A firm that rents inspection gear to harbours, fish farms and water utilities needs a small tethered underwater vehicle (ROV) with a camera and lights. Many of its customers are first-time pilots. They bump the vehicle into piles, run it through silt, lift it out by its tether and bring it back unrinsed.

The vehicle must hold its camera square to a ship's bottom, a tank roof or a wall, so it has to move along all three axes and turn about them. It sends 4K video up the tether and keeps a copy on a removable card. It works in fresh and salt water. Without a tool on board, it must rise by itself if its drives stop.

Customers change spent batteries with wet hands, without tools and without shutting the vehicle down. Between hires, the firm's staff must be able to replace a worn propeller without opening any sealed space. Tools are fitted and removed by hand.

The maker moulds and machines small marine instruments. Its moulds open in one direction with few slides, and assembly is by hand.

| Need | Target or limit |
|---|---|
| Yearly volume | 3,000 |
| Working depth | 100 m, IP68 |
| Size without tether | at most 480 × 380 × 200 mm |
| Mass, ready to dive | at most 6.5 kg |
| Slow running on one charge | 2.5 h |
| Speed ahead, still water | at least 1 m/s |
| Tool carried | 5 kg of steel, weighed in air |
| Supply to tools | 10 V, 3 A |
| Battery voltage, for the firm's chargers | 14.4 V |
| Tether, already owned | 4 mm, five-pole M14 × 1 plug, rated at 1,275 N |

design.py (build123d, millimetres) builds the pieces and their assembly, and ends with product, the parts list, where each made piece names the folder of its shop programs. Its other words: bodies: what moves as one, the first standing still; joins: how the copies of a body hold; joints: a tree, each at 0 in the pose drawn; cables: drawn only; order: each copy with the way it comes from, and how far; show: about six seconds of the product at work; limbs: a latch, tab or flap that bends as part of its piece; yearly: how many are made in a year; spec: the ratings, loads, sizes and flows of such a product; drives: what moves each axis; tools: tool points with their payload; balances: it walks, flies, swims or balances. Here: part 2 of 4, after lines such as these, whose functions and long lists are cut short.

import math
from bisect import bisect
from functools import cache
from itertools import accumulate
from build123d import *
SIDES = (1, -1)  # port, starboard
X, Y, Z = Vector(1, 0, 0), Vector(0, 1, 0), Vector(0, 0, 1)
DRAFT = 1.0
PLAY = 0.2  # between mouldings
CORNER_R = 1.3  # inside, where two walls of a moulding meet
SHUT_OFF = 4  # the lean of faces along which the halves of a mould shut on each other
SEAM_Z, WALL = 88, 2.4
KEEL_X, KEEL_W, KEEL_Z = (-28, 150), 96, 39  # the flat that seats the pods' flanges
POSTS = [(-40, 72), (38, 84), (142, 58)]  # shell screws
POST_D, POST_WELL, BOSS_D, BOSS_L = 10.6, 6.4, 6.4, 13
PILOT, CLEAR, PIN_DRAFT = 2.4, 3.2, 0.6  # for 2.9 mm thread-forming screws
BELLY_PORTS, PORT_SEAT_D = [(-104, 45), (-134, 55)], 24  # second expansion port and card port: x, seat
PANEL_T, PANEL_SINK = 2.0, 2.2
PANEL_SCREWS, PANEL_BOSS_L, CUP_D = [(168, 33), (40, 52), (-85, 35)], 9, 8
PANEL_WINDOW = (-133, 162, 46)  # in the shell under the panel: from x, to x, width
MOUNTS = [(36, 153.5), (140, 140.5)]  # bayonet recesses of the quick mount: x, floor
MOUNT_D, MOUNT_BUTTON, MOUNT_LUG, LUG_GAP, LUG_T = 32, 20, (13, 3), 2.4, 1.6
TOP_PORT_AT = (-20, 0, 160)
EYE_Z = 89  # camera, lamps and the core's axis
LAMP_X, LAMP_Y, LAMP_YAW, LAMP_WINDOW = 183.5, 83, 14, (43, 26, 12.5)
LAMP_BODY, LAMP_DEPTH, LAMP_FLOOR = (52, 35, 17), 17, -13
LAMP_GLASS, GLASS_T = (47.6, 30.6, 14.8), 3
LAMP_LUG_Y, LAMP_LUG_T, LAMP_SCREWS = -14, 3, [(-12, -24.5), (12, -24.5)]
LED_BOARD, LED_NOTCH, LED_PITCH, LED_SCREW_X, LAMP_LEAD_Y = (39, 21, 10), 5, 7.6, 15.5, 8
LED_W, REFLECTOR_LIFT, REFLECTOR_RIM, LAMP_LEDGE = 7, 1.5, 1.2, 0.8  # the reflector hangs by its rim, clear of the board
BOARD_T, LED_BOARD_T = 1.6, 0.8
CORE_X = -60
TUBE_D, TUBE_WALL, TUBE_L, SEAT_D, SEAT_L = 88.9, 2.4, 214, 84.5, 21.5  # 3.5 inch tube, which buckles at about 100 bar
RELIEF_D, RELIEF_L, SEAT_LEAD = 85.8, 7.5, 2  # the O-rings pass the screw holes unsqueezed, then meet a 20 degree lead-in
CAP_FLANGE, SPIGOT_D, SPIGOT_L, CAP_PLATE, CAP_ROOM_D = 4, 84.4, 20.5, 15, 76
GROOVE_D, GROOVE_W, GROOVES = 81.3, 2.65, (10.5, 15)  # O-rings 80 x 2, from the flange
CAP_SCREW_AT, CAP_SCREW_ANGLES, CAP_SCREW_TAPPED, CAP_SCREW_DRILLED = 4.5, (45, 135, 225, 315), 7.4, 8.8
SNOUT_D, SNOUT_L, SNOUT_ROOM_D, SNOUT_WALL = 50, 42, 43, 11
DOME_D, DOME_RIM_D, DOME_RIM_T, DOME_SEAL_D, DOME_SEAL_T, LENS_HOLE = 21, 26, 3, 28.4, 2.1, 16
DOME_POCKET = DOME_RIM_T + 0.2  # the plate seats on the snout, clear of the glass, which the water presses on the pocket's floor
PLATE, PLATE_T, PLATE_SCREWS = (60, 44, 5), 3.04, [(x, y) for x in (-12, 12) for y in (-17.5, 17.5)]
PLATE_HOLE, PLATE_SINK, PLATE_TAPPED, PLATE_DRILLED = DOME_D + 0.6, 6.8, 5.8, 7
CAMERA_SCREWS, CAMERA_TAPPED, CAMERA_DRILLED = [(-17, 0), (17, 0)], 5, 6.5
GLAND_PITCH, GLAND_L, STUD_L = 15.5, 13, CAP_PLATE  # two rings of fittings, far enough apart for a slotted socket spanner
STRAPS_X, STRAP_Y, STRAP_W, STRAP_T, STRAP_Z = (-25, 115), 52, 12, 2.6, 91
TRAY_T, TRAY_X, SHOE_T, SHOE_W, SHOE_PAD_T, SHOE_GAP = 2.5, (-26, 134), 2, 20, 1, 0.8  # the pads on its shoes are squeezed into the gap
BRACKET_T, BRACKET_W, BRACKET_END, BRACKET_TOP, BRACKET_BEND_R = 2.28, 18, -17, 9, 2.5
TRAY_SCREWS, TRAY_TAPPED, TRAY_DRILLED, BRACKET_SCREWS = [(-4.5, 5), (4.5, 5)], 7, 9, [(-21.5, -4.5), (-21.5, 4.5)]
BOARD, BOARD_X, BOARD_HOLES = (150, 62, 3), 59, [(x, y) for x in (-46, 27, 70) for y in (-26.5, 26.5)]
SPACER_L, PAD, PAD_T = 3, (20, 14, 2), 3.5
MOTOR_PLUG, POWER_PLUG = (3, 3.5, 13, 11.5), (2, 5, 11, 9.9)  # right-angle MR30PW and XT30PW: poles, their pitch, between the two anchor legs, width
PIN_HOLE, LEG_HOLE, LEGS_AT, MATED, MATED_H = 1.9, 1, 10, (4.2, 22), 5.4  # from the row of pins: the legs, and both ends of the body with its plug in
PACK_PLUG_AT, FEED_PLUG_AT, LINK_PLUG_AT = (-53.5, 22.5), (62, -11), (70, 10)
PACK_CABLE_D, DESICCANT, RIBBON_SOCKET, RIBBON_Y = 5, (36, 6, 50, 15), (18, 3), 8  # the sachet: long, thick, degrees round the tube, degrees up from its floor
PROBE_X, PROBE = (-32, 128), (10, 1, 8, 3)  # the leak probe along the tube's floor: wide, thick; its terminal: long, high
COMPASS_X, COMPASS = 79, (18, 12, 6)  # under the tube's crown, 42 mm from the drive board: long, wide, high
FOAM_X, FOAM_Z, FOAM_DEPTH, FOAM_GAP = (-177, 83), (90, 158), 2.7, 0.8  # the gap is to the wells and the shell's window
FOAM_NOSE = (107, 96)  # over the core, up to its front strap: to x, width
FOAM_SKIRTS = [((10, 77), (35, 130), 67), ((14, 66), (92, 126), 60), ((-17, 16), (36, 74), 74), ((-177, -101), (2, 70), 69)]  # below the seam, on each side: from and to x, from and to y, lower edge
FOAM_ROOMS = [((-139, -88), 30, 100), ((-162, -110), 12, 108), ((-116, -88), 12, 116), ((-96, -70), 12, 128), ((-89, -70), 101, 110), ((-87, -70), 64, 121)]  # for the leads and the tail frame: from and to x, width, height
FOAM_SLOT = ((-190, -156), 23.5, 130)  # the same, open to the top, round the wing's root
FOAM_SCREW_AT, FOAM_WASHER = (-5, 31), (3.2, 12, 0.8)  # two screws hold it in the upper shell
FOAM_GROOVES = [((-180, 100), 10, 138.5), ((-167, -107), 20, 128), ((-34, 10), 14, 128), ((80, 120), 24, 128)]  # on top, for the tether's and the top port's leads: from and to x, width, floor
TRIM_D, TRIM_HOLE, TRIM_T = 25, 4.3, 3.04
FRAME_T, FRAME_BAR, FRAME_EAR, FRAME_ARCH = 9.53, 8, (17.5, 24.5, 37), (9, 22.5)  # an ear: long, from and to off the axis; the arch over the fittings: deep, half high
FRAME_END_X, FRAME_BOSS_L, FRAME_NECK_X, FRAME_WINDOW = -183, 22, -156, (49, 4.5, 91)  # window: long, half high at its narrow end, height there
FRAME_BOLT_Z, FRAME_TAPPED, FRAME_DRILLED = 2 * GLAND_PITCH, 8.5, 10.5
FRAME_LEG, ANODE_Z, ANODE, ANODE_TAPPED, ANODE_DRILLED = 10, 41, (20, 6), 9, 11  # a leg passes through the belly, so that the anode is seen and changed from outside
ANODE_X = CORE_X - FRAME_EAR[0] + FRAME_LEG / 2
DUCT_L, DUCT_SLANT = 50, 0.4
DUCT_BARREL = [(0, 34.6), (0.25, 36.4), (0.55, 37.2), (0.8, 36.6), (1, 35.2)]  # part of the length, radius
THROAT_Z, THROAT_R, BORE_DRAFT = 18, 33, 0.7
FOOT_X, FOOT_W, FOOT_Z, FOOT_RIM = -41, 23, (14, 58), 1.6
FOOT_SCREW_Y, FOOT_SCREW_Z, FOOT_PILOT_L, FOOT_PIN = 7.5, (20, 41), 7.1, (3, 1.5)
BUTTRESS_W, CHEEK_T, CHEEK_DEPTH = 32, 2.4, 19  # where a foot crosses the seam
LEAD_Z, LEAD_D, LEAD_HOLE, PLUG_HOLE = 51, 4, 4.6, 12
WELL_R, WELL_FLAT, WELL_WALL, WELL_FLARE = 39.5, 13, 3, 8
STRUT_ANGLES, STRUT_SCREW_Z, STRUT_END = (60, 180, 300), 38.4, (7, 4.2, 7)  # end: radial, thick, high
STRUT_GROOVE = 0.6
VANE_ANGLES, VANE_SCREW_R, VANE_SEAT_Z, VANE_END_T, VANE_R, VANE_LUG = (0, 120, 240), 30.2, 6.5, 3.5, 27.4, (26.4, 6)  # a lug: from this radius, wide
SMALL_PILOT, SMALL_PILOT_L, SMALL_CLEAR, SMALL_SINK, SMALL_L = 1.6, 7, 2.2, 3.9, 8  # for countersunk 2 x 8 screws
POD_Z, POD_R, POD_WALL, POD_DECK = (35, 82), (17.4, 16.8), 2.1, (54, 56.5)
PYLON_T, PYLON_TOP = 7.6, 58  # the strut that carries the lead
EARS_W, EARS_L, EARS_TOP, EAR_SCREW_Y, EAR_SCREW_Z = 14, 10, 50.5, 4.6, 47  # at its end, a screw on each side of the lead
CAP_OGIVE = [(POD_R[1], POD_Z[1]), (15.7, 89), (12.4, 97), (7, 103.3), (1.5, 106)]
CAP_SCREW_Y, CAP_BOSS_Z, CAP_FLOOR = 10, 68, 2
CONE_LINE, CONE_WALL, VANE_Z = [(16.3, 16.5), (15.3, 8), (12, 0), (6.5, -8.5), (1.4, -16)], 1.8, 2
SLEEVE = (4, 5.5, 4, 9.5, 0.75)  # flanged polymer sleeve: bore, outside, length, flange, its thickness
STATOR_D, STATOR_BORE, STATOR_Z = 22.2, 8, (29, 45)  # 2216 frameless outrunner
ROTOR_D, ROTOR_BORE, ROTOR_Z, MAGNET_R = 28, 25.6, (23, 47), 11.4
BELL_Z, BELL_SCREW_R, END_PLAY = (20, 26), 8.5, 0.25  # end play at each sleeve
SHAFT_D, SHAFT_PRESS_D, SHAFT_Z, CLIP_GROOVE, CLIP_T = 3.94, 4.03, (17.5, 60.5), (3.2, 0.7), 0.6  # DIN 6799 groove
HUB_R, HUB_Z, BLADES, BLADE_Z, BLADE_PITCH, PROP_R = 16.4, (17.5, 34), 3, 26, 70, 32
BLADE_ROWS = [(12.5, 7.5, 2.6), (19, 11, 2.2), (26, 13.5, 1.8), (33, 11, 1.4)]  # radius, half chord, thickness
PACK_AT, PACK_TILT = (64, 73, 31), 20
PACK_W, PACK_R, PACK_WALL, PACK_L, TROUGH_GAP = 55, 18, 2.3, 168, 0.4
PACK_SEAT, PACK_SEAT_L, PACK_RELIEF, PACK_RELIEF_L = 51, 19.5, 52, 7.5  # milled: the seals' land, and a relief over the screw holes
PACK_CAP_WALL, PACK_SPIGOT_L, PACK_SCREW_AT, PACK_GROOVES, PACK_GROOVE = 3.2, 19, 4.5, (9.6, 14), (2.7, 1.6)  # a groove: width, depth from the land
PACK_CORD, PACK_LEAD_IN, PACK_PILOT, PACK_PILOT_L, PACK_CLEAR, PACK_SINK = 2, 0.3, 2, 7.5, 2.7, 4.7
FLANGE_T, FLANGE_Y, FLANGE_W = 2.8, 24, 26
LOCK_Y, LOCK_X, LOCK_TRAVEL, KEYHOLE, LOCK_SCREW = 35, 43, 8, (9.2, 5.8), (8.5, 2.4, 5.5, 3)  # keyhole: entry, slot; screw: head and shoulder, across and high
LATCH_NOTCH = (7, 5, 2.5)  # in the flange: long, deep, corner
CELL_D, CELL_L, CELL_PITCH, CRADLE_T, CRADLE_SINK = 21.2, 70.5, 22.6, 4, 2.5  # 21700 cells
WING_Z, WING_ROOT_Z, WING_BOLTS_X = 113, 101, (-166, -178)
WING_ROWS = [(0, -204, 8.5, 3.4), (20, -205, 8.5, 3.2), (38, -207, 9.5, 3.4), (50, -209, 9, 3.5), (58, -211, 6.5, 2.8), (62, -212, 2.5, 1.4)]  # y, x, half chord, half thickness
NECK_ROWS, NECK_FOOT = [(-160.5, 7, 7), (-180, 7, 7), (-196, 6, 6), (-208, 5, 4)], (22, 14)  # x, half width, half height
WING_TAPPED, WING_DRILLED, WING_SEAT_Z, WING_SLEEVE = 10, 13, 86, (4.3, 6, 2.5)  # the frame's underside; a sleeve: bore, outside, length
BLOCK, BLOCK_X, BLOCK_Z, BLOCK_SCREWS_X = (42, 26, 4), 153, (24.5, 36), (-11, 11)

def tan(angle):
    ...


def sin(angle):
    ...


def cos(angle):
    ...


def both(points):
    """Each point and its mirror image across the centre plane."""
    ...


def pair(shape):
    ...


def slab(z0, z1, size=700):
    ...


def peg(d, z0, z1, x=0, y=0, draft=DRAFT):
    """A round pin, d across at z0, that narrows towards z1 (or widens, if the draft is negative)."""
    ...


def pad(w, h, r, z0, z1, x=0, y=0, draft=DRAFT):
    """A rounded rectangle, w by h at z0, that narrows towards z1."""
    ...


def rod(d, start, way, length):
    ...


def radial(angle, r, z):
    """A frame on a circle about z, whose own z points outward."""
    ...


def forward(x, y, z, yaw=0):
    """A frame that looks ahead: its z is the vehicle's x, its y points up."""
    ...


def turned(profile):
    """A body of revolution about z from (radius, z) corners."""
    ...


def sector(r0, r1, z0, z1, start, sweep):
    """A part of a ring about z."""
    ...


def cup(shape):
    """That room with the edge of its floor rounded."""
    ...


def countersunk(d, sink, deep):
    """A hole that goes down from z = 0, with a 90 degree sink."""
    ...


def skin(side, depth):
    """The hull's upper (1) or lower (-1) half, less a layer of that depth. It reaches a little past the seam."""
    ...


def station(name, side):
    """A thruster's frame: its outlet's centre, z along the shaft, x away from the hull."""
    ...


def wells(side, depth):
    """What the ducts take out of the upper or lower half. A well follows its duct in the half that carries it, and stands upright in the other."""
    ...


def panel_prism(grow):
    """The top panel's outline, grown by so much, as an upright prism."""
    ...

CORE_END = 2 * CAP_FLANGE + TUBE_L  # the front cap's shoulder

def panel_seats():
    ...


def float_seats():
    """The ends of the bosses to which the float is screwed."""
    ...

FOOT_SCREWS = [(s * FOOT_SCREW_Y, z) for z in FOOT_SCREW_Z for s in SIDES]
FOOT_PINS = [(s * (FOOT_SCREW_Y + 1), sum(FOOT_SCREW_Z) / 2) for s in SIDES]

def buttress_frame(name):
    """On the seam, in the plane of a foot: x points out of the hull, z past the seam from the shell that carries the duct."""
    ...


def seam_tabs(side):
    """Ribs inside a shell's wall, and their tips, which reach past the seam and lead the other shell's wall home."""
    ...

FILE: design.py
def make_tail_wing(tapped=True):
    """The cross wing round whose smooth, solid neck the tether is hitched."""
    with BuildPart() as wing:
        for y, x, chord, thick in [*((-r[0], *r[1:]) for r in WING_ROWS[:0:-1]), *WING_ROWS]:
            with BuildSketch(Plane((x, y, WING_Z), (1, 0, 0), (0, 1, 0))):
                Ellipse(chord, thick)
        loft()
        add(Solid.make_loft([Wire([Edge.make_ellipse(w + 0.01, h, forward(x, 0, WING_Z))]) for x, w, h in NECK_ROWS]))
        add(pad(*NECK_FOOT, 3, WING_Z, WING_ROOT_Z, sum(WING_BOLTS_X) / 2, draft=2))
        add([pad(20, 30, 1, WING_Z, WING_Z + s * 15, NECK_ROWS[0][0] + 9.8, draft=-2) for s in SIDES], mode=Mode.SUBTRACT)
        if tapped:
            add([peg(d, WING_ROOT_Z, WING_ROOT_Z + deep, x, 0, 0) for x in WING_BOLTS_X for d, deep in ((4, WING_TAPPED), (3.3, WING_DRILLED))], mode=Mode.SUBTRACT)
    return wing.part


def frame_sketch():
    """The tail frame's side view: two ears on the core's cap, an arch over its middle fittings, a boss under the wing, and a leg for the anode."""
    (ear, near, far), (deep, half), (long, narrow, level), under = FRAME_EAR, FRAME_ARCH, FRAME_WINDOW, WING_ROOT_Z - WALL
    ears = [(CORE_X - deep, half), (CORE_X, half), (CORE_X, far), (CORE_X - ear, far), (CORE_X - ear, near)]
    tail = [(FRAME_NECK_X, under), (FRAME_END_X + FRAME_BOSS_L, under), (FRAME_END_X + FRAME_BOSS_L, WING_ROOT_Z), (FRAME_END_X, WING_ROOT_Z), (FRAME_END_X, WING_SEAT_Z), (FRAME_NECK_X, WING_SEAT_Z)]
    with BuildSketch() as side:
        Polygon(*((x, EYE_Z + z) for x, z in ears), *tail, *((x, EYE_Z - z) for x, z in ears[::-1]), align=None)
        with Locations((ANODE_X, ANODE_Z)):
            Rectangle(FRAME_LEG, EYE_Z - far - ANODE_Z, align=(Align.CENTER, Align.MIN))
        fillet([v for v in side.vertices() if abs(v.X - CORE_X + deep) < 0.01], 2)
        fillet([v for v in side.vertices() if abs(v.X - CORE_X + ear) < 0.01 and v.Y > ANODE_Z + 1], 1.5)
        with BuildSketch(mode=Mode.SUBTRACT) as window:
            Polygon(*((CORE_X - ear, EYE_Z + s * (near - FRAME_BAR)) for s in SIDES[::-1]), *((CORE_X - ear - long, level + s * narrow) for s in SIDES), align=None)
            fillet(window.vertices(), 4)
    return side.sketch


def make_tail_frame():
    with BuildPart() as frame:
        extrude(Plane.XZ * frame_sketch(), amount=FRAME_T / 2, both=True)
        add([rod(5.3, (CORE_X, 0, EYE_Z + s * FRAME_BOLT_Z), -X, FRAME_EAR[0] + 2) for s in SIDES], mode=Mode.SUBTRACT)
        add([peg(4.2, WING_SEAT_Z, WING_ROOT_Z, x, 0, 0) for x in WING_BOLTS_X], mode=Mode.SUBTRACT)
        add(tapped(Plane((ANODE_X, 0, ANODE_Z), z_dir=-Z), 4, 3.3, ANODE_TAPPED, ANODE_DRILLED), mode=Mode.SUBTRACT)
    return frame.part


def make_trim_weight():
    with BuildPart() as disc:
        with BuildSketch():
            Circle(TRIM_D / 2)
            Circle(TRIM_HOLE / 2, mode=Mode.SUBTRACT)
        extrude(amount=TRIM_T)
    return disc.part


def make_belly_block():
    """The hollow foot under the chin."""
    high = BLOCK_Z[1] - BLOCK_Z[0]
    with BuildPart() as block:
        add(pad(*BLOCK, 0, -high))
        fillet(block.edges().group_by(Axis.Z)[0], 2.5)
        room = cup(pad(BLOCK[0] - 2 * WALL, BLOCK[1] - 2 * WALL, BLOCK[2] - WALL, 0, WALL - high))
        add(room.cut(*[peg(BOSS_D, 0, -high, x, 0, -0.5) for x in BLOCK_SCREWS_X]), mode=Mode.SUBTRACT)
        add([*(peg(PILOT, 0, WALL - high, x, 0, PIN_DRAFT) for x in BLOCK_SCREWS_X), peg(3, -high, 0, draft=0)], mode=Mode.SUBTRACT)
    return block.part


def core_room():
    """What the leads, the tail frame, the rear buttresses, the core, its rear screws and its rear strap take out of the float, which is lowered over them; and the wells of its own screws."""
    arch_over = lambda d, x0, x1: [rod(d, (x0, 0, EYE_Z), X, x1 - x0), pad(x1 - x0, d - 0.1, 1, EYE_Z + 1, 50, (x0 + x1) / 2, draft=-2)]
    strap, screws = STRAPS_X[0], CORE_X + CAP_FLANGE + CAP_SCREW_AT
    feet = pad(STRAP_W + 2, 2 * STRAP_Y + 12, 1, STRAP_Z + BOSS_L + 1, 80, strap, draft=-2)
    backs = pair(buttress_frame("rear") * pad(2 * CHEEK_DEPTH + 10, BUTTRESS_W + 2, 1, 25, -30, draft=-SHUT_OFF))
    rooms = [pad(x1 - x0, wide, 1, high, 50, (x0 + x1) / 2, draft=-draft) for (x0, x1), wide, high, draft in (*((*room, 2) for room in FOAM_ROOMS), (*FOAM_SLOT, SHUT_OFF))]
    flanks = [forward(strap + s * (STRAP_W / 2 + 1), 0, EYE_Z) * peg(TUBE_D + 2 * STRAP_T + 1, 0, s, draft=90 - 2 * SHUT_OFF) for s in SIDES]
    return [*rooms, feet, *backs, *flanks, *arch_over(TUBE_D + 1, CORE_X - 14, CORE_X + CORE_END),
            *arch_over(TUBE_D + 5.4, screws - 4.5, screws + 4.5), *arch_over(TUBE_D + 2 * STRAP_T + 1, strap - STRAP_W / 2 - 1, strap + STRAP_W / 2 + 1),
            *(peg(FOAM_WASHER[1] + 1, z, EYE_Z + 5, x, y, -DRAFT) for x, y, z in float_seats())]


def float_skirts():
    """They hang into the lower shell, clear of its wall and wells."""
    blocks = [pad(x1 - x0, y1 - y0, 5, FOAM_Z[0], low, (x0 + x1) / 2, s * (y0 + y1) / 2, 2) for (x0, x1), (y0, y1), low in FOAM_SKIRTS for s in SIDES]
    with BuildPart() as skirts:
        add(blocks)
        add(skin(-1, WALL + 2), mode=Mode.INTERSECT)
        add(wells(-1, WELL_WALL + 2), mode=Mode.SUBTRACT)
    return skirts.part


def make_float():
    """Rigid closed-cell foam. It floats the vehicle, and comes out of the upper shell by two screws, which frees those of the middle ducts and the panel."""
    notch = lambda wide, x, y: [pad(wide, 70, min(wide / 2 - 0.1, 6), FOAM_Z[0], z, x, s * (y + 35), -DRAFT) for s in SIDES for z in (50, 160)]
    foot, (nose_x, nose_w) = station("middle", 1), FOAM_NOSE
    lead, heads = foot.from_local_coords((FOOT_X, 0, LEAD_Z)), [foot.from_local_coords((FOOT_X - WELL_WALL - 1, y, z)) for y, z in FOOT_SCREWS]
    window = pad(2 * nose_x + 20, PANEL_WINDOW[2] - 2 * FOAM_GAP, 5, 122, 170, 10)
    with BuildPart() as foam:
        add(skin(1, FOAM_DEPTH))
        add(panel_prism(PLAY + FOAM_DEPTH).cut(skin(1, PANEL_SINK + FOAM_DEPTH), window), mode=Mode.SUBTRACT)
        add(pad(FOAM_X[1] - FOAM_X[0], 300, 5, *FOAM_Z, sum(FOAM_X) / 2, draft=2).fuse(pad(2 * nose_x, nose_w, 5, *FOAM_Z, draft=2)), mode=Mode.INTERSECT)
        add(float_skirts())
        add([*wells(1, WELL_WALL + FOAM_GAP), *(cut for p in heads for cut in pair(peg(8, p.Z - 4, 160, p.X, p.Y, -DRAFT)))], mode=Mode.SUBTRACT)
        add(core_room(), mode=Mode.SUBTRACT)
        add([*notch(POST_D + 2, POSTS[0][0], POSTS[0][1] - POST_D / 2 - 1), *notch(20, lead.X, lead.Y - 17)], mode=Mode.SUBTRACT)
        add([*(peg(POST_D + 2, FOAM_Z[0], z, x, y, -DRAFT) for x, y in both(POSTS[1:2]) for z in (50, 160)), *(peg(BOSS_D + 0.6, z, 160, x, y, -DRAFT) for x, y, z in float_seats())], mode=Mode.SUBTRACT)
        add([cut for side in SIDES for tip in seam_tabs(side)[1][::2] for cut in notch(10, tip.center().X - 2.5, tip.bounding_box().min.Y - 2.5)], mode=Mode.SUBTRACT)
        add([*(peg(CUP_D + 7, z - 6, 160, x, y, -2) for x, y, z in panel_seats()[2:]), peg(MOUNT_D + 6, MOUNTS[0][1] - PANEL_T - 1, 160, MOUNTS[0][0], 0, -2)], mode=Mode.SUBTRACT)
        add([*(pad(x1 - x0, wide, 4, floor, 160, (x0 + x1) / 2, draft=-2) for (x0, x1), wide, floor in FOAM_GROOVES), peg(PORT_SEAT_D + 2, TOP_PORT_AT[2] - 8, 160, TOP_PORT_AT[0], 0, -2)], mode=Mode.SUBTRACT)
    return foam.part


# ---------------------------------------------------------------- thruster

def bore_r(z):
    return THROAT_R + abs(z - THROAT_Z) * tan(BORE_DRAFT)


def bore(less=0):
    return turned([(0, -1), *((bore_r(z) - less, z) for z in (-1, THROAT_Z, 90)), (0, 90)])


@cache
def barrel():
    """The duct's outside: its rings tilt more and more towards the slanted inlet."""
    rings = [Edge.make_ellipse(r * math.hypot(1, DUCT_SLANT * t) + 1e-4, r, Plane((0, 0, DUCT_L * t), (1, 0, -DUCT_SLANT * t), (DUCT_SLANT * t, 0, 1)))
             for t, r in DUCT_BARREL]
    return Solid.make_loft([Wire([ring]) for ring in rings])


def strut_screws(r):
    """A frame on the line of each screw that holds a strut, so far out: one for each thin strut, two for the pylon."""
    lines = [*((a, 0, STRUT_SCREW_Z) for a in STRUT_ANGLES[::2]), *((STRUT_ANGLES[1], s * EAR_SCREW_Y, EAR_SCREW_Z) for s in SIDES)]
    return [Plane(radial(a, r, z).location * Pos(0, aside)) for a, aside, z in lines]


@cache
def duct_screws():
    """A frame on the head of each of these screws, just under the duct's surface."""
    reach = lambda f: max(f.to_local_coords(p).Z for p, _ in barrel().find_intersection_points(Axis(f.origin, f.z_dir)))
    return [f.offset(round(reach(f) - 0.1, 1)) for f in strut_screws(0)]


def strut_grooves():
    """They clock the motor pod, and their floors stop it."""
    wide = (STRUT_END[1], EARS_W, STRUT_END[1])
    return [Rot(Z=a) * pad(8, w + PLAY, 0.2, POD_Z[0], 80, THROAT_R, draft=-0.6) & bore(-STRUT_GROOVE) for a, w in zip(STRUT_ANGLES, wide)]


def vane_lug():
    """A vane's end is screwed to it from the outlet, and its slot takes the vane's edge."""
    inner, wide = VANE_LUG
    lug = pad(THROAT_R + 1 - inner, wide, 0.8, THROAT_Z, VANE_SEAT_Z, (THROAT_R + 1 + inner) / 2, draft=0.6)
    return lug.cut(pad(4, 2, 0.2, THROAT_Z, VANE_SEAT_Z, VANE_R + PLAY - 2, draft=-0.6), peg(1.8, VANE_SEAT_Z, VANE_SEAT_Z + 9.5, VANE_SCREW_R, 0, PIN_DRAFT))


def make_duct(drilled=True):
    face, long = forward(FOOT_X, 0, sum(FOOT_Z) / 2), FOOT_Z[1] - FOOT_Z[0]
    holes, pins = ([(y, z - sum(FOOT_Z) / 2) for y, z in spots] for spots in (FOOT_SCREWS, FOOT_PINS))
    with BuildPart() as foot:
        add(pad(FOOT_W, long, 4, 0, 10, draft=-1.5))
        pocket = pad(FOOT_W - 2 * FOOT_RIM, long - 2 * FOOT_RIM, 4 - FOOT_RIM, 0, 10)
        add(pocket.cut(*[pad(8, 6, 2, 0, 11, x + math.copysign(1, x), y, -DRAFT) for x, y in holes], *[pad(4.6, 3.2, 1.5, 0, 11, x + math.copysign(0.6, x), y, -DRAFT) for x, y in pins]), mode=Mode.SUBTRACT)
        add([peg(FOOT_PIN[0], 0, -FOOT_PIN[1], x, y, 10) for x, y in pins])
    with BuildPart() as duct:
        add(barrel())
        add(face * foot.part)
        add([bore(), *strut_grooves(), pad(14, LEAD_HOLE, 0.2, LEAD_Z - LEAD_HOLE / 2, 70, FOOT_X + 5, draft=-DRAFT)], mode=Mode.SUBTRACT)  # open to the rim for the lead
        add([Rot(Z=angle) * vane_lug() for angle in VANE_ANGLES])
        add([face * peg(PILOT, 0, FOOT_PILOT_L, x, y, PIN_DRAFT) for x, y in holes], mode=Mode.SUBTRACT)
        if drilled:
            add([f * countersunk(SMALL_CLEAR, SMALL_SINK, 6) for f in duct_screws()], mode=Mode.SUBTRACT)
    return duct.part


def fin(edge, z0, z1, thick):
    """A thin radial plate along x with that side view, which tapers from z0 to z1."""
    with BuildPart() as plate:
        with BuildSketch(Plane.XZ):
            add(Face(edge))
        extrude(amount=thick, both=True)
        add(pad(100, thick, 0.3, z0, z1, draft=0.6), mode=Mode.INTERSECT)
    return plate.part.solid()


def swept_strut(root, tip):
    """A strut whose leading edge sweeps down from high on the pod to the duct."""
    z0, inner, outer = POD_Z[0], POD_R[0] - 1.6, THROAT_R + 1
    corners = [(outer, tip), (outer, root), (inner, root), (inner, POD_Z[1] - 1)]
    belly = ((inner + outer) / 2 - 2.2, (tip + POD_Z[1]) / 2 - 2)
    side = Wire([*(Edge.make_line(a, b) for a, b in zip(corners, corners[1:])), Edge.make_three_point_arc(corners[-1], belly, corners[0])])
    return fin(side, z0, POD_Z[1], 2.6)


def pylon_channel(grow=0):
    """Open from end to end towards the rotor: the stator's lead, with its plug on, is laid into it as the stator goes onto its tube."""
    inner, outer = POD_R[0] - POD_WALL - 1.5, THROAT_R + 3
    return pad(outer - inner + 2 * grow, LEAD_HOLE + 0.3 + 2 * grow, 0.5, POD_Z[0] - 1, POD_DECK[0] + 1 + grow, -(inner + outer) / 2, draft=0.6)


STRUT_FIT = 0.03 - STRUT_GROOVE  # the struts' ends reach into the duct's grooves
SLEEVE_LOW = BELL_Z[1] + END_PLAY + SLEEVE[4]  # the bearing tube's end
SLEEVE_BORE = SLEEVE[1] - 0.03  # reamed through, so that both sleeves press in, in line
CLIP_Z = POD_DECK[1] + SLEEVE[4] + END_PLAY + 0.8
BELL_CLIP_Z = BELL_Z[0] - CLIP_GROOVE[1]  # the bell is pressed home against this clip


def make_motor_pod(drilled=True):
    """Motor base, bearing tube and three struts in one moulding."""
    (z0, z1), (r0, r1), (d0, d1), seat = POD_Z, POD_R, POD_DECK, SLEEVE_BORE / 2
    radial_l, thick, high = STRUT_END
    with BuildPart() as struts:
        for angle in (STRUT_ANGLES[0], STRUT_ANGLES[2]):
            add([Rot(Z=angle) * s for s in (swept_strut(z0, z0 + high - 1), pad(radial_l + 2, thick, 1, z0, z0 + high, THROAT_R + 1 - radial_l / 2))])
        add(Rot(Z=STRUT_ANGLES[1]) * swept_strut(PYLON_TOP - 2, PYLON_TOP))
        add([pad(19.6, PYLON_T, 0.8, z0, PYLON_TOP, -25.6), pad(2 * EARS_L, EARS_W, 2, z0, EARS_TOP, -THROAT_R - 2)])
        add(bore(STRUT_FIT), mode=Mode.INTERSECT)
    with BuildPart() as pod:
        with BuildSketch(Plane.XZ) as section:
            Polygon((r0 - POD_WALL, z0), (r0, z0), (r1, z1 - PLAY), (r1 - POD_WALL + 0.1, z1 - PLAY), (r1 - POD_WALL - 0.2, d1), (seat + 0.3, d1), (seat - 0.5, d1 - 0.8),
                    (seat - 0.15, SLEEVE_LOW + 0.45), (seat + 0.3, SLEEVE_LOW), (STATOR_BORE / 2 - 0.2, SLEEVE_LOW), (STATOR_BORE / 2 - 0.02, STATOR_Z[1]), (5, STATOR_Z[1]), (5.2, d0),
                    (r0 - POD_WALL - 0.3, d0), align=None)
            fillet([v for v in section.vertices() if v.X > 5 and d0 - PLAY < v.Y < d1 + PLAY], CORNER_R)
        revolve(axis=Axis.Z)
        add(struts.part)
        add([peg(5, CAP_BOSS_Z, d1, 0, s * CAP_SCREW_Y, -0.6) for s in SIDES])
        add([pylon_channel(), *(peg(1.8, CAP_BOSS_Z, d1 + 0.5, 0, s * CAP_SCREW_Y, PIN_DRAFT) for s in SIDES)], mode=Mode.SUBTRACT)
        if drilled:
            add([f * peg(SMALL_PILOT, 0, -SMALL_PILOT_L, draft=0) for f in strut_screws(THROAT_R + 1)], mode=Mode.SUBTRACT)
            add(peg(SLEEVE_BORE, SLEEVE_LOW, d1, draft=0), mode=Mode.SUBTRACT)
        add([peg(3, d0, d1, s * 10, 0, 0) for s in SIDES], mode=Mode.SUBTRACT)  # flood holes
    return pod.part


def spun(line, close):
    """A body of revolution whose outline is a smooth line of (radius, z), closed through the given corners."""
    corners = [line[-1], *close, line[0]]
    edges = [Edge.make_spline([Vector(r, 0, z) for r, z in line]), *(Edge.make_line((a[0], 0, a[1]), (b[0], 0, b[1])) for a, b in zip(corners, corners[1:]))]
    return Solid.revolve(Face(Wire(edges)), 360, Axis.Z)


def make_pod_cap():
    z0, tip, lip = POD_Z[1], CAP_OGIVE[-1][1], POD_R[1] - POD_WALL
    with BuildPart() as cap:
        outside = spun(CAP_OGIVE, [(0, tip), (0, z0 - 2.5), (lip - 0.1, z0 - 2.5), (lip, z0)])
        add(outside)
        room = spun([(lip - 1.7, z0 + 5), (11.9, 93), (8.8, 98.8), (5.4, 102), (1.5, tip - 2)], [(0, tip - 2), (0, z0 - 3), (lip - 1.5, z0 - 3)])
        tubes = [peg(7.4, CAP_BOSS_Z, tip, 0, s * CAP_SCREW_Y, -0.7) for s in SIDES]
        add(room.cut(*tubes), mode=Mode.SUBTRACT)
        add([tube & slab(CAP_BOSS_Z, z0) for tube in tubes])
        add([peg(4.7, CAP_BOSS_Z + CAP_FLOOR, tip, 0, s * CAP_SCREW_Y, -0.6) for s in SIDES], mode=Mode.SUBTRACT)
        add([peg(2.4, CAP_BOSS_Z, CAP_BOSS_Z + 3, 0, s * CAP_SCREW_Y, 0) for s in SIDES], mode=Mode.SUBTRACT)
    return cap.part

def cone_form(depth):
    line = [(r - depth * k, z + depth * rise) for (r, z), k, rise in zip(CONE_LINE, (1, 1, 1.1, 1.2, 0.2), (0, 0, 0, 0, 1.6))]
    return spun(line, [(0, line[-1][1]), (0, line[0][1])])


def vane_end(z0, z1, draft):
    return pad(THROAT_R - VANE_R + 0.8, VANE_LUG[1], 2.6, z0, z1, (THROAT_R + VANE_R - 0.8) / 2, draft=draft)


def make_outlet_cone():
    """The fixed spinner behind the propeller, on three thin vanes. It comes off from the outlet, with the thruster in place."""
    top, low = CONE_LINE[0][1], VANE_SEAT_Z - VANE_END_T
    vane = fin(Wire.make_polygon([(10, VANE_Z), (VANE_R, low), (VANE_R, top), (10, top)]), top, VANE_Z, 1.8)
    with BuildPart() as cone:
        add(cone_form(0))
        add([Rot(Z=angle) * s for angle in VANE_ANGLES for s in (vane, vane_end(VANE_SEAT_Z, low, DRAFT))])
        add([cone_form(CONE_WALL), *(Rot(Z=angle) * peg(2.4, low, VANE_SEAT_Z, VANE_SCREW_R, 0, 0) for angle in VANE_ANGLES)], mode=Mode.SUBTRACT)
    return cone.part


def blade_z(r, y, hand):
    return BLADE_Z + hand * y * BLADE_PITCH / (2 * math.pi * math.hypot(r, 0.6 * y))


def blade(hand):
    rings = []
    for r, chord, thick in BLADE_ROWS:
        faces = [[Vector(r, chord * k, blade_z(r, chord * k, hand) + s * (0.35 + (thick / 2 - 0.35) * (1 - k * k))) for k in (-1, -0.5, 0, 0.5, 1)] for s in SIDES]
        rings.append(Wire([Edge.make_spline(faces[0]), Edge.make_line(faces[0][-1], faces[1][-1]), Edge.make_spline(faces[1][::-1]), Edge.make_line(faces[1][0], faces[0][0])]))
    return Solid.make_loft(rings)


def under_blade(hand, grow=0.2):
    """The room between a blade's middle surface and the hub's closed end, towards which its flanks spread."""
    rings, low = [], HUB_Z[0] - 1
    for r, chord, _ in BLADE_ROWS:
        line = [Vector(r, (chord + grow) * k, blade_z(r, (chord + grow) * k, hand)) for k in (-1, -0.5, 0, 0.5, 1)]
        feet = [Vector(r, edge.Y + math.copysign((edge.Z - low) * tan(SHUT_OFF), edge.Y), low) for edge in (line[-1], line[0])]
        corners = [line[-1], *feet, line[0]]
        rings.append(Wire([Edge.make_spline(line), *(Edge.make_line(a, b) for a, b in zip(corners, corners[1:]))]))
    return Solid.make_loft(rings)


def propeller(hand):
    """Three blades on a cup that fits over the rotor. Under each blade the hub's draft is turned round."""
    z0, z1 = HUB_Z
    with BuildPart() as prop:
        add(peg(2 * HUB_R, z0, z1))
        root = under_blade(hand) & peg(2 * HUB_R + 0.04, z0, z1, draft=-DRAFT)
        wing = blade(hand) & peg(2 * PROP_R, z0, z1, draft=0)
        add([Rot(Z=k * 360 / BLADES) * s for k in range(BLADES) for s in (root, wing)])
        add(peg(ROTOR_D + 0.2, BELL_Z[0], z1 + 1, draft=-0.8), mode=Mode.SUBTRACT)
        add([peg(4.2, z0, BELL_Z[0], draft=0), peg(7.6, BELL_CLIP_Z - PLAY, BELL_Z[0], draft=0), *(peg(2.8, z0, BELL_Z[0], s * BELL_SCREW_R, 0, 0) for s in SIDES)], mode=Mode.SUBTRACT)
    return prop.part


def make_right_propeller():
    return propeller(1)


def make_left_propeller():
    return propeller(-1)


BELL_PROFILE = [(2, BELL_Z[0]), (ROTOR_D / 2 - 0.3, BELL_Z[0]), (ROTOR_D / 2, BELL_Z[0] + 0.3), (ROTOR_D / 2, ROTOR_Z[0]), (ROTOR_BORE / 2 - 0.03, ROTOR_Z[0]),
                (ROTOR_BORE / 2 - 0.03, BELL_Z[1] - 0.3), (ROTOR_BORE / 2 - 0.33, BELL_Z[1]), (2, BELL_Z[1])]
SHAFT_PROFILE = [(0, SHAFT_Z[0]), (SHAFT_PRESS_D / 2 - 0.3, SHAFT_Z[0]), (SHAFT_PRESS_D / 2, SHAFT_Z[0] + 0.3), (SHAFT_PRESS_D / 2, BELL_Z[1] - 0.4), (SHAFT_D / 2, BELL_Z[1]),
                 (SHAFT_D / 2, SHAFT_Z[1] - 0.4), (SHAFT_D / 2 - 0.4, SHAFT_Z[1]), (0, SHAFT_Z[1])]


def make_rotor_bell():
    with BuildPart() as bell:
        with BuildSketch(Plane.XZ):
            Polygon(*BELL_PROFILE, align=None)
        revolve(axis=Axis.Z)
        with Locations(*((s * BELL_SCREW_R, 0, BELL_Z[1]) for s in SIDES)):
            Hole(2.5 / 2)
    return bell.part


def make_shaft():
    with BuildPart() as shaft:
        with BuildSketch(Plane.XZ):
            Polygon(*SHAFT_PROFILE, align=None)
            with Locations((CLIP_GROOVE[0] / 2, CLIP_Z), (CLIP_GROOVE[0] / 2, BELL_CLIP_Z)):
                Rectangle(1, CLIP_GROOVE[1], align=(Align.MIN, Align.MIN), mode=Mode.SUBTRACT)
        revolve(axis=Axis.Z)
    return shaft.part


def make_stator():
    """Nine wound teeth, potted in epoxy, with the lead's joint on top."""
    z0, z1 = STATOR_Z
    with BuildPart() as stator:
        with BuildSketch(Plane.XY.offset(z0)):
            Circle(STATOR_D / 2)
            Circle(STATOR_D / 2 - 0.9, mode=Mode.SUBTRACT)
            with PolarLocations(STATOR_D / 2, 9):
                Rectangle(3, 1.5, mode=Mode.SUBTRACT)
            with PolarLocations(8, 9, 180):
                Rectangle(5, 2)
            Circle(6)
            Circle(STATOR_BORE / 2, mode=Mode.SUBTRACT)
        extrude(amount=z1 - z0)
        with BuildSketch(Plane.XY.offset(z0 - 1.4)):
            with PolarLocations(8, 9, 180):
                Rectangle(3.4, 4.2)
        extrude(amount=z1 - z0 + 3.4)
        with Locations((-8, 0, z1 + 2)):
            Box(3.4, 5, LEAD_Z - z1 + 0.5, align=(Align.CENTER, Align.CENTER, Align.MIN))
    return stator.part


def make_rotor():
    """Twelve magnets in a steel ring."""
    z0, z1 = ROTOR_Z
    with BuildPart() as rotor:
        with BuildSketch(Plane.XY.offset(z0)):
            Circle(ROTOR_D / 2)
            Circle(ROTOR_BORE / 2, mode=Mode.SUBTRACT)
        extrude(amount=z1 - z0)
        chamfer(rotor.edges().group_by(Axis.Z)[0].sort_by(SortBy.RADIUS)[0], 0.3)
        with BuildSketch(Plane.XY.offset(STATOR_Z[0] - 1)):
            with PolarLocations(MAGNET_R + 0.9, 12):
                Rectangle(1.8, 4.8)
        extrude(amount=STATOR_Z[1] - STATOR_Z[0] + 2)
    return rotor.part


def make_sleeve():
    inside, outside, long, flange, thick = SLEEVE
    return turned([(inside / 2, thick), (flange / 2, thick), (flange / 2, 0), (outside / 2, 0), (outside / 2, thick - long), (inside / 2, thick - long)])


# ---------------------------------------------------------------- dry core

def gland_at(ring, angle, side=1):
    """A place on the rear cap's inner (1) or outer (2) ring, at an angle above the level."""
    return (side * ring * GLAND_PITCH * cos(angle), ring * GLAND_PITCH * sin(angle))


GLANDS = {**{(name, s): gland_at(ring, angle, s) for s in SIDES for name, ring, angle in (("front", 1, -30), ("middle", 2, -30), ("rear", 2, -60), ("lamp", 2, 30))},
          "tether": gland_at(2, 60, -1), "top port": gland_at(2, 60), "belly port": gland_at(1, 30), "card port": gland_at(1, 30, -1)}
PACK_GLANDS = [gland_at(2, 0, s) for s in SIDES]
SENSOR_AT, VENT_AT = gland_at(1, 90), gland_at(1, -90)
FRAME_BOLTS = [(0, s * FRAME_BOLT_Z) for s in SIDES]
SNOUT_FACE = SNOUT_L - CAP_FLANGE  # on the front cap's own z, from its shoulder
CAP_BREAK = 0.5


def spigot(z0, way):
    """A cap's outside from its flange at z0: a step that fills the tube's relief, the seals' land, and a lead-in."""
    r, step = SPIGOT_D / 2, (SPIGOT_D + RELIEF_D - SEAT_D) / 2
    return [(r, z0 + way * z) for r, z in ((TUBE_D / 2, 0), (step, 0), (step, RELIEF_L - 0.3), (r, RELIEF_L + SEAT_LEAD - 0.3), (r, SPIGOT_L - 0.8), (r - 0.8, SPIGOT_L))]


REAR_CAP_PROFILE = [(0, 0), (TUBE_D / 2 - CAP_BREAK, 0), (TUBE_D / 2, CAP_BREAK), *spigot(CAP_FLANGE, 1), (CAP_ROOM_D / 2, CAP_FLANGE + SPIGOT_L),
                    (CAP_ROOM_D / 2, CAP_PLATE), (0, CAP_PLATE)]
FRONT_CAP_OUTSIDE = [(SNOUT_D / 2 - CAP_BREAK, SNOUT_FACE), (SNOUT_D / 2, SNOUT_FACE - CAP_BREAK), (SNOUT_D / 2, 10), (SNOUT_D / 2 + 10, 0),
                     (TUBE_D / 2 - CAP_BREAK, 0), (TUBE_D / 2, -CAP_BREAK), *spigot(-CAP_FLANGE, -1)]
FRONT_CAP_ROOM = [(CAP_ROOM_D / 2, -CAP_FLANGE - SPIGOT_L), (CAP_ROOM_D / 2, -18), (CAP_ROOM_D / 2 - 7, -11), (CAP_ROOM_D / 2 - 7, -1), (SNOUT_ROOM_D / 2, 8.5),
                  (SNOUT_ROOM_D / 2, SNOUT_FACE - SNOUT_WALL), (LENS_HOLE / 2, SNOUT_FACE - SNOUT_WALL)]
DOME_SEAT = [(LENS_HOLE / 2, SNOUT_FACE - DOME_POCKET), (DOME_RIM_D / 2 + 0.05, SNOUT_FACE - DOME_POCKET), (DOME_RIM_D / 2 + 0.05, SNOUT_FACE - DOME_SEAL_T),
             (DOME_SEAL_D / 2, SNOUT_FACE - DOME_SEAL_T), (DOME_SEAL_D / 2, SNOUT_FACE)]
TUBE_BORE = TUBE_D - 2 * TUBE_WALL
TUBE_MOUTH = [(RELIEF_D / 2 + 0.3, 0), (RELIEF_D / 2, 0.8), (RELIEF_D / 2, RELIEF_L), (SEAT_D / 2, RELIEF_L + SEAT_LEAD), (SEAT_D / 2, SEAT_L), (TUBE_BORE / 2, SEAT_L + 1)]


def tapped(frame, d, core, depth, drilled):
    """A blind tapped hole that goes into the frame's -z."""
    return [frame * peg(d, 0, -depth, draft=0), frame * peg(core, 0, -drilled, draft=0)]


def cap_grooves(z0, way):
    return [turned([(GROOVE_D / 2, a), (TUBE_D / 2, a), (TUBE_D / 2, a + way * GROOVE_W), (GROOVE_D / 2, a + way * GROOVE_W)]) for a in (z0 + way * g for g in GROOVES)]


def cap_screw_holes(z):
    return [hole for a in CAP_SCREW_ANGLES for hole in tapped(radial(a, RELIEF_D / 2, z), 3, 2.5, CAP_SCREW_TAPPED, CAP_SCREW_DRILLED)]


def make_core_tube():
    with BuildPart() as tube:
        with BuildSketch(Plane.XZ):
            Polygon((TUBE_D / 2, 0), (TUBE_D / 2, TUBE_L), *((r, TUBE_L - z) for r, z in TUBE_MOUTH), *TUBE_MOUTH[::-1], align=None)
        revolve(axis=Axis.Z)
        add([radial(a, SEAT_D / 2 - 1, z) * peg(3.2, 0, 6, draft=0) for a in CAP_SCREW_ANGLES for z in (CAP_SCREW_AT, TUBE_L - CAP_SCREW_AT)], mode=Mode.SUBTRACT)
    return tube.part


def make_rear_cap():
    with BuildPart() as cap:
        with BuildSketch(Plane.XZ):
            Polygon(*REAR_CAP_PROFILE, align=None)
        revolve(axis=Axis.Z)
        add([*cap_grooves(CAP_FLANGE, 1), *cap_screw_holes(CAP_FLANGE + CAP_SCREW_AT)], mode=Mode.SUBTRACT)
        with Locations(*GLANDS.values(), SENSOR_AT, VENT_AT):
            Hole(8 / 2)  # M8 x 1
        with Locations(*PACK_GLANDS):
            Hole(10 / 2)  # M10 x 1
        add([hole for x, y in FRAME_BOLTS for hole in tapped(Plane((x, y, 0), z_dir=-Z), 5, 4.2, FRAME_TAPPED, FRAME_DRILLED)], mode=Mode.SUBTRACT)
        add([hole for x, y in TRAY_SCREWS for hole in tapped(Plane((x, y, CAP_PLATE)), 3, 2.5, TRAY_TAPPED, TRAY_DRILLED)], mode=Mode.SUBTRACT)
    return cap.part


def make_front_cap():
    with BuildPart() as cap:
        with BuildSketch(Plane.XZ):
            Polygon(*FRONT_CAP_OUTSIDE, *FRONT_CAP_ROOM, *DOME_SEAT, align=None)
        revolve(axis=Axis.Z)
        add([*cap_grooves(-CAP_FLANGE, -1), *cap_screw_holes(-CAP_FLANGE - CAP_SCREW_AT)], mode=Mode.SUBTRACT)
        add([hole for x, y in PLATE_SCREWS for hole in tapped(Plane((x, y, SNOUT_FACE)), 3, 2.5, PLATE_TAPPED, PLATE_DRILLED)], mode=Mode.SUBTRACT)
        add([hole for x, y in CAMERA_SCREWS for hole in tapped(Plane((x, y, SNOUT_FACE - SNOUT_WALL), z_dir=(0, 0, -1)), 2, 1.6, CAMERA_TAPPED, CAMERA_DRILLED)], mode=Mode.SUBTRACT)
    return cap.part


def make_window_plate():
    """Keeps the dome's rim in its pocket, and fills the bezel's window round it."""
    with BuildPart() as plate:
        with BuildSketch():
            RectangleRounded(*PLATE)
            Circle(PLATE_HOLE / 2, mode=Mode.SUBTRACT)
        extrude(amount=PLATE_T)
        with Locations(*((x, y, PLATE_T) for x, y in PLATE_SCREWS)):
            CounterSinkHole(3.2 / 2, PLATE_SINK / 2, counter_sink_angle=90)
    return plate.part


def make_dome():
    """Glass dome port with a flat rim, concentric with the lens."""
    with BuildPart() as dome:
        Cylinder(DOME_RIM_D / 2, DOME_RIM_T, align=(Align.CENTER, Align.CENTER, Align.MIN))
        with Locations((0, 0, DOME_RIM_T)):
            Sphere(DOME_D / 2, arc_size1=0, align=(Align.CENTER, Align.CENTER, Align.MIN))
            Sphere(LENS_HOLE / 2, mode=Mode.SUBTRACT)
        Hole(LENS_HOLE / 2, DOME_RIM_T)
    return dome.part


def make_camera():
    """Sensor board with its ribbon's socket, mount and fisheye lens; z = 0 is the face that seats in the snout."""
    with BuildPart() as camera:
        add([pad(39, 12, 5, -3, 0, draft=0), pad(24, 24, 3, -12, 0, draft=0), pad(28, 28, 3, -16, -12, draft=0), pad(*RIBBON_SOCKET, 0.3, -20, -16, 0, RIBBON_Y, 0)])
        add(spun([(7.2, SNOUT_WALL + 1), (5.2, SNOUT_WALL + 4.6), (0.5, SNOUT_WALL + 6.2)], [(0, SNOUT_WALL + 6.2), (0, 0), (7.2, 0)]))
        add([peg(2.3, -4, 1, x, y, 0) for x, y in CAMERA_SCREWS], mode=Mode.SUBTRACT)
    return camera.part


TRAY_HOLES = [(BOARD_X + x, y) for x, y in BOARD_HOLES]
TRAY_TOP, TRAY_UNDER, SHOE_R, CAP_FLOOR_X = EYE_Z + TRAY_T / 2, EYE_Z - TRAY_T / 2, TUBE_BORE / 2 - SHOE_GAP, CORE_X + CAP_PLATE
TRAY = forward(TRAY_X[0], 0, EYE_Z)


def tray_section():
    with BuildSketch() as section:
        Circle(SHOE_R)
        Circle(SHOE_R - SHOE_T, mode=Mode.SUBTRACT)
        Rectangle(TUBE_D, SHOE_W, mode=Mode.INTERSECT)
        Rectangle(2 * SHOE_R - SHOE_T, TRAY_T)
        fillet([v for v in section.vertices() if abs(v.Y) < TRAY_T], 1.5)
        fillet([v for v in section.vertices() if abs(v.Y) > SHOE_W / 2 - 0.01], 0.5)
    return section.sketch


def make_tray():
    """An extruded web between the two boards, which takes their heat sideways through two shoes into the wetted tube. Its z runs forward."""
    with BuildPart() as tray:
        extrude(tray_section(), amount=TRAY_X[1] - TRAY_X[0])
        add([rod(3.4, (y, -TRAY_T, x - TRAY_X[0]), Y, 2 * TRAY_T) for x, y in (*TRAY_HOLES, *BRACKET_SCREWS)], mode=Mode.SUBTRACT)
    return tray.part


def make_shoe_pad():
    """Film-faced, so that the tube slides over it."""
    half = math.degrees(math.asin((SHOE_W / 2 - 1) / SHOE_R))
    return sector(SHOE_R, SHOE_R + SHOE_PAD_T, 5, TRAY_X[1] - TRAY_X[0] - 5, -half, 2 * half)


def make_desiccant():
    """A sachet, stuck to the tube's wall above its floor, so that water reaches the probe first."""
    long, thick, sweep, rise = DESICCANT
    return sector(TUBE_BORE / 2 - thick, TUBE_BORE / 2, 0, long, rise - 90, sweep)


def make_leak_probe():
    """A tape with two bare conductors, which water bridges, and the terminal of its lead."""
    (wide, thick, long, high), r, end = PROBE, TUBE_BORE / 2, PROBE_X[1] - PROBE_X[0]
    half = math.degrees(wide / 2 / r)
    with BuildPart() as probe:
        add([sector(r - deep, r, start, end, -90 - half, 2 * half) for deep, start in ((thick, 0), (high, end - long))])
    return probe.part


def make_compass():
    """A potted module on a foam-taped back that follows the tube's bore."""
    long, wide, high = COMPASS
    with BuildPart() as compass:
        add(pad(wide, 2 * high, 1, -long / 2, long / 2, 0, TUBE_BORE / 2, 0))
        Cylinder(TUBE_BORE / 2, long, mode=Mode.INTERSECT)
    return compass.part


def make_tray_bracket():
    """Holds the tray to the rear cap while the tube is off."""
    r, bend_x = BRACKET_BEND_R, CAP_FLOOR_X + BRACKET_T + BRACKET_BEND_R
    with BuildPart() as bracket:
        with BuildSketch(Plane.XZ):
            with Locations((bend_x, TRAY_UNDER + r)):
                Circle(r + BRACKET_T)
                Circle(r, mode=Mode.SUBTRACT)
                Rectangle(10, 10, align=Align.MAX, mode=Mode.INTERSECT)
            with Locations((CAP_FLOOR_X, TRAY_UNDER + r)):
                Rectangle(BRACKET_T, EYE_Z + BRACKET_TOP - TRAY_UNDER - r, align=Align.MIN)
            with Locations((bend_x, TRAY_UNDER - BRACKET_T)):
                Rectangle(BRACKET_END - bend_x, BRACKET_T, align=Align.MIN)
        extrude(amount=BRACKET_W / 2, both=True)
        add([rod(3.4, (CAP_FLOOR_X - 1, y, EYE_Z + z), X, 5) for y, z in TRAY_SCREWS], mode=Mode.SUBTRACT)
        add([peg(3.4, TRAY_UNDER, TRAY_UNDER - 5, x, y, 0) for x, y in BRACKET_SCREWS], mode=Mode.SUBTRACT)
    return bracket.part


def circuit_board(size, holes, hole_d, thick=BOARD_T):
    with BuildPart() as board:
        with BuildSketch():
            RectangleRounded(*size)
            for spots, d in zip(holes, hole_d):
                with Locations(*spots):
                    Circle(d / 2, mode=Mode.SUBTRACT)
        extrude(amount=thick)
    return board.part


def plug_pins(plug):
    """A right-angle connector's contact pins and its anchor legs, about the middle of the pins."""
    poles, pitch, span, _ = plug
    return [(0, (k - (poles - 1) / 2) * pitch) for k in range(poles)], [(-LEGS_AT, s * span / 2) for s in SIDES]


def plug_board(*plugs):
    """A board with the holes of these connectors: which, where, and the way along x in which its lead leaves."""
    holes = [[(x - way * u, y + v) for plug, (x, y), way in plugs for u, v in plug_pins(plug)[k]] for k in (0, 1)]
    return circuit_board(BOARD, [BOARD_HOLES, *holes], [3.2, PIN_HOLE, LEG_HOLE])


def make_drive_board():
    return plug_board(*((MOTOR_PLUG, at, -1) for at in MOTOR_PLUGS), *((POWER_PLUG, at, -1) for at in both([PACK_PLUG_AT])), (POWER_PLUG, flipped(FEED_PLUG_AT), 1))


def make_control_board():
    return plug_board((POWER_PLUG, FEED_PLUG_AT, 1))


def make_thermal_pad():
    with BuildPart() as strip:
        with BuildSketch():
            RectangleRounded(*PAD)
        extrude(amount=PAD_T)
    return strip.part


def make_core_strap():
    """Holds the core down in its saddle; z = 0 is the core's axis."""
    r, foot = TUBE_D / 2, STRAP_Z - EYE_Z
    with BuildPart() as strap:
        with BuildSketch(Plane.YZ):
            Circle(r + STRAP_T)
            with Locations((0, foot)):
                Rectangle(2 * STRAP_Y + 10, STRAP_T, align=(Align.CENTER, Align.MIN))
        extrude(amount=STRAP_W, both=True)
        add(pad(STRAP_W, 2 * STRAP_Y + 9, 4, foot, 60), mode=Mode.INTERSECT)
        add([s for y in (STRAP_Y, -STRAP_Y) for s in (peg(BOSS_D + 0.4, foot, foot + BOSS_L, 0, y), pad(2, 9, 0.5, foot, foot + BOSS_L - 1, 0, y - math.copysign(6, y)))])
        add([rod(TUBE_D, (-20, 0, 0), (1, 0, 0), 40), *(peg(PILOT, foot, foot + BOSS_L - 1.5, 0, s * STRAP_Y, PIN_DRAFT) for s in SIDES)], mode=Mode.SUBTRACT)
    return strap.part


# ---------------------------------------------------------------- lamps

LED_SCREWS, LED_TAPPED, LED_DRILLED = [(s * LED_SCREW_X, 0) for s in SIDES], 4.2, 5.4
LAMP_GLAND_Z = LAMP_FLOOR - GLAND_L
REFLECTOR_Z, REFLECTOR_THROAT, REFLECTOR_HOLE = (LAMP_FLOOR + LED_BOARD_T + REFLECTOR_LIFT, -GLASS_T), (24, 14.4, 5.2), (21, 12.2, 4.2)


def lamp_room():
    """A rebate for the reflector's rim, and the room under its ledge."""
    (w, h, r), ledge = LAMP_WINDOW, -GLASS_T - REFLECTOR_RIM
    return [pad(w + 2 * grow, h + 2 * grow, r + grow, z0, z1, draft=4) for grow, z0, z1 in ((0.7, -GLASS_T, ledge), (0.7 - LAMP_LEDGE, ledge, LAMP_FLOOR))]


def make_lamp_body(drilled=True):
    """A die-cast cup that the water cools; z = 0 is its rim."""
    w, h, r = LAMP_GLASS
    with BuildPart() as body:
        add(pad(*LAMP_BODY, 0, -LAMP_DEPTH, draft=3))
        add([peg(13, -LAMP_DEPTH + 1, LAMP_GLAND_Z, 0, LAMP_LEAD_Y, 2), *(peg(6, -LAMP_DEPTH + 1, -LAMP_DEPTH - 3.5, x, y, 2) for x, y in LED_SCREWS)])
        add(pad(34, LAMP_LUG_T + 0.15, 0.8, -LAMP_DEPTH + 1, LAMP_SCREWS[0][1] - 4.5, 0, LAMP_LUG_Y + LAMP_LUG_T / 2, 1))
        add([pad(w + 0.3, h + 0.3, r + 0.15, -GLASS_T, 0, draft=-3), *lamp_room()], mode=Mode.SUBTRACT)
        add(peg(6.6, LAMP_GLAND_Z, LAMP_FLOOR, 0, LAMP_LEAD_Y, 2.5), mode=Mode.SUBTRACT)
        if drilled:
            add(peg(8, LAMP_GLAND_Z, LAMP_FLOOR, 0, LAMP_LEAD_Y, 0), mode=Mode.SUBTRACT)  # M8 x 1 for the feedthrough
            add([hole for x, y in LED_SCREWS for hole in tapped(Plane((x, y, LAMP_FLOOR)), 2, 1.6, LED_TAPPED, LED_DRILLED)], mode=Mode.SUBTRACT)
            add([rod(CLEAR, (x, LAMP_LUG_Y - 1, z), (0, 1, 0), LAMP_LUG_T + 2) for x, z in LAMP_SCREWS], mode=Mode.SUBTRACT)
    return body.part


def make_emitter_board():
    """Laid in thermal paste."""
    with BuildPart() as board:
        add(circuit_board(LED_BOARD, [LED_SCREWS], [2.2], LED_BOARD_T))
        with BuildSketch():
            SlotCenterPoint((0, LED_BOARD[1] / 2), (0, LAMP_LEAD_Y), LED_NOTCH)
        extrude(amount=LED_BOARD_T, mode=Mode.SUBTRACT)
    return board.part


def make_emitter():
    """Power LED with its dome."""
    with BuildPart() as led:
        Box(LED_W, LED_W, 0.8, align=(Align.CENTER, Align.CENTER, Align.MIN))
        with Locations((0, 0, 0.8)):
            Sphere(LED_W / 2 - 0.3, arc_size1=0, align=(Align.CENTER, Align.CENTER, Align.MIN))
    return led.part


def reflector_form(depth):
    (z0, z1), (w0, h0, r0), (w1, h1, r1) = REFLECTOR_Z, REFLECTOR_THROAT, LAMP_WINDOW
    with BuildPart() as form:
        for z, k in ((z0, 0), ((z0 + z1) / 2, 0.56), (z1, 1)):
            less = depth * (2.2 - k * k)
            with BuildSketch(Plane.XY.offset(z)):
                RectangleRounded(w0 + (w1 + 1 - w0) * k - 3 * less, h0 + (h1 + 1 - h0) * k - 2 * less, r0 + (r1 + 0.5 - r0) * k - less)
        loft()
    return form.part


def make_reflector():
    with BuildPart() as reflector:
        add([reflector_form(0), pad(LAMP_WINDOW[0] + 1.1, LAMP_WINDOW[1] + 1.1, LAMP_WINDOW[2] + 0.55, REFLECTOR_Z[1], REFLECTOR_Z[1] - REFLECTOR_RIM, draft=4)])
        add([reflector_form(1), pad(*REFLECTOR_HOLE, REFLECTOR_Z[0], REFLECTOR_Z[0] + 2, draft=-DRAFT)], mode=Mode.SUBTRACT)
    return reflector.part


def make_lamp_glass():
    return pad(*LAMP_GLASS, -GLASS_T, 0, draft=0)


# ---------------------------------------------------------------- battery pods

PACK_BORE, PACK_BORE_R = PACK_W - 2 * PACK_WALL, PACK_R - PACK_WALL
CELLS = [(x * CELL_PITCH / 2, y * CELL_PITCH / 2) for x in SIDES for y in SIDES]
CRADLE_Z = CELL_L / 2 - CRADLE_SINK
CUSHION = (PACK_BORE - 1, PACK_BORE - 1, PACK_BORE_R - 0.5)
PACK_ENDS = [Pos(0, 0, PACK_L / 2), Rot(Y=180) * Pos(0, 0, PACK_L / 2)]
PACK_SCREW_Z = PACK_L / 2 - PACK_SCREW_AT
FLANGE_V = KEEL_Z - PACK_AT[2]  # the flange's top, above the pod's axis
PACK_SCREWS = [radial(a, PACK_W / 2, s * PACK_SCREW_Z) for s in SIDES for a in (0, 180)]
UNDER_KEEL = Rot(Z=-PACK_TILT) * Plane((-PACK_AT[1], FLANGE_V, 0), (0, 0, 1), (0, 1, 0)).location  # on the flange's top: x along the pod, y from the centre plane


def square(less, z0, z1, draft=0.0, across=PACK_BORE):
    """The pod's bore, or one of its steps, less a margin all round."""
    side = across - 2 * less
    return pad(side, side, PACK_R - (PACK_W - side) / 2, z0, z1, draft=draft)


def pack_section():
    """The extrusion: a rounded square with a flange that lies flat under the keel."""
    with BuildSketch() as section:
        RectangleRounded(PACK_W, PACK_W, PACK_R)
        with Locations(Rot(Z=-PACK_TILT) * Pos(FLANGE_Y - PACK_AT[1], FLANGE_V)):
            RectangleRounded(FLANGE_W, FLANGE_T, 0.8, align=(Align.MIN, Align.MAX))
        RectangleRounded(PACK_BORE, PACK_BORE, PACK_BORE_R, mode=Mode.SUBTRACT)
    return section.sketch


def flange_cuts():
    """Two keyholes, slotted both ways so that one tube serves both sides, and the latch's notch."""
    (entry, slot), (long, deep, corner) = KEYHOLE, LATCH_NOTCH
    with BuildSketch() as cuts:
        with Locations(*((s * LOCK_X, LOCK_Y) for s in SIDES)):
            Circle(entry / 2)
            SlotCenterToCenter(2 * LOCK_TRAVEL, slot)
        with Locations((0, FLANGE_Y)):
            RectangleRounded(long, 2 * deep, corner)
    return cuts.sketch


def make_pack_tube():
    step = (PACK_RELIEF - PACK_SEAT) / 2
    mouth = [square(0, 0, -PACK_SEAT_L, 0, PACK_SEAT), square(0, 0, -PACK_RELIEF_L, 0, PACK_RELIEF),
             square(0, -PACK_RELIEF_L, -PACK_RELIEF_L - step / tan(30), 30, PACK_RELIEF), square(-PACK_LEAD_IN, 0, -PACK_LEAD_IN / tan(30), 30, PACK_RELIEF)]
    with BuildPart() as tube:
        extrude(pack_section(), amount=PACK_L / 2, both=True)
        add([end * cut for end in PACK_ENDS for cut in mouth], mode=Mode.SUBTRACT)
        add([f * countersunk(PACK_CLEAR, PACK_SINK, PACK_WALL + 1) for f in PACK_SCREWS], mode=Mode.SUBTRACT)
        extrude(UNDER_KEEL * flange_cuts(), amount=FLANGE_T + 0.5, both=True, mode=Mode.SUBTRACT)
    return tube.part


def pack_dome(rows, drop, depth):
    """A cap's dome on z = 0, whose tip may lie lower than the pod's axis."""
    long = rows[-1][0]
    with BuildPart() as dome:
        for z, k in rows:
            less = depth * (1.3 - 0.9 * (z / long) ** 2)
            with BuildSketch(Plane((0, drop * (z / long) ** 2, z * (1 - depth / long)))):
                RectangleRounded(PACK_W * k - 2 * less, PACK_W * k - 2 * less, PACK_R * k + (1 - k) * 7 * k - less)
        loft()
    return dome.part.solid()


def pack_cap(rows, drop, machined, *bosses):
    """A dome with a stepped spigot that seals twice in the tube. The grooves are cut after moulding, so that no parting line crosses them."""
    (wide, deep), end = PACK_GROOVE, -PACK_SPIGOT_L
    inner = (PACK_W - PACK_SEAT) / 2 + 1.5
    with BuildPart() as cap:
        add([pack_dome(rows, drop, 0), square(0.1, 0, 0.3 - PACK_RELIEF_L, 0.6, PACK_RELIEF), square(0.05, 0.3 - PACK_RELIEF_L, end + 1, 0.6, PACK_SEAT), square(0.17, end + 1, end, 25, PACK_SEAT)])
        room = pack_dome(rows, drop, PACK_CAP_WALL) & square(inner, 0, 40, 0.6, PACK_SEAT)
        ribs = [pad(16, 4.5, 1.5, end - 1, 30, s * (PACK_SEAT / 2 - 1.9), draft=-0.6) for s in SIDES]
        add([room.cut(*ribs, *bosses), square(inner, 0, end, -0.6, PACK_SEAT).cut(*ribs)], mode=Mode.SUBTRACT)
        if machined:
            add([square(0, -at, -at - wide, 0, PACK_SEAT).cut(square(deep, -at, -at - wide, 0, PACK_SEAT)) for at in PACK_GROOVES], mode=Mode.SUBTRACT)
            add([radial(a, PACK_RELIEF / 2, -PACK_SCREW_AT) * peg(PACK_PILOT, 0, -PACK_PILOT_L, draft=0) for a in (0, 180)], mode=Mode.SUBTRACT)
    return cap.part
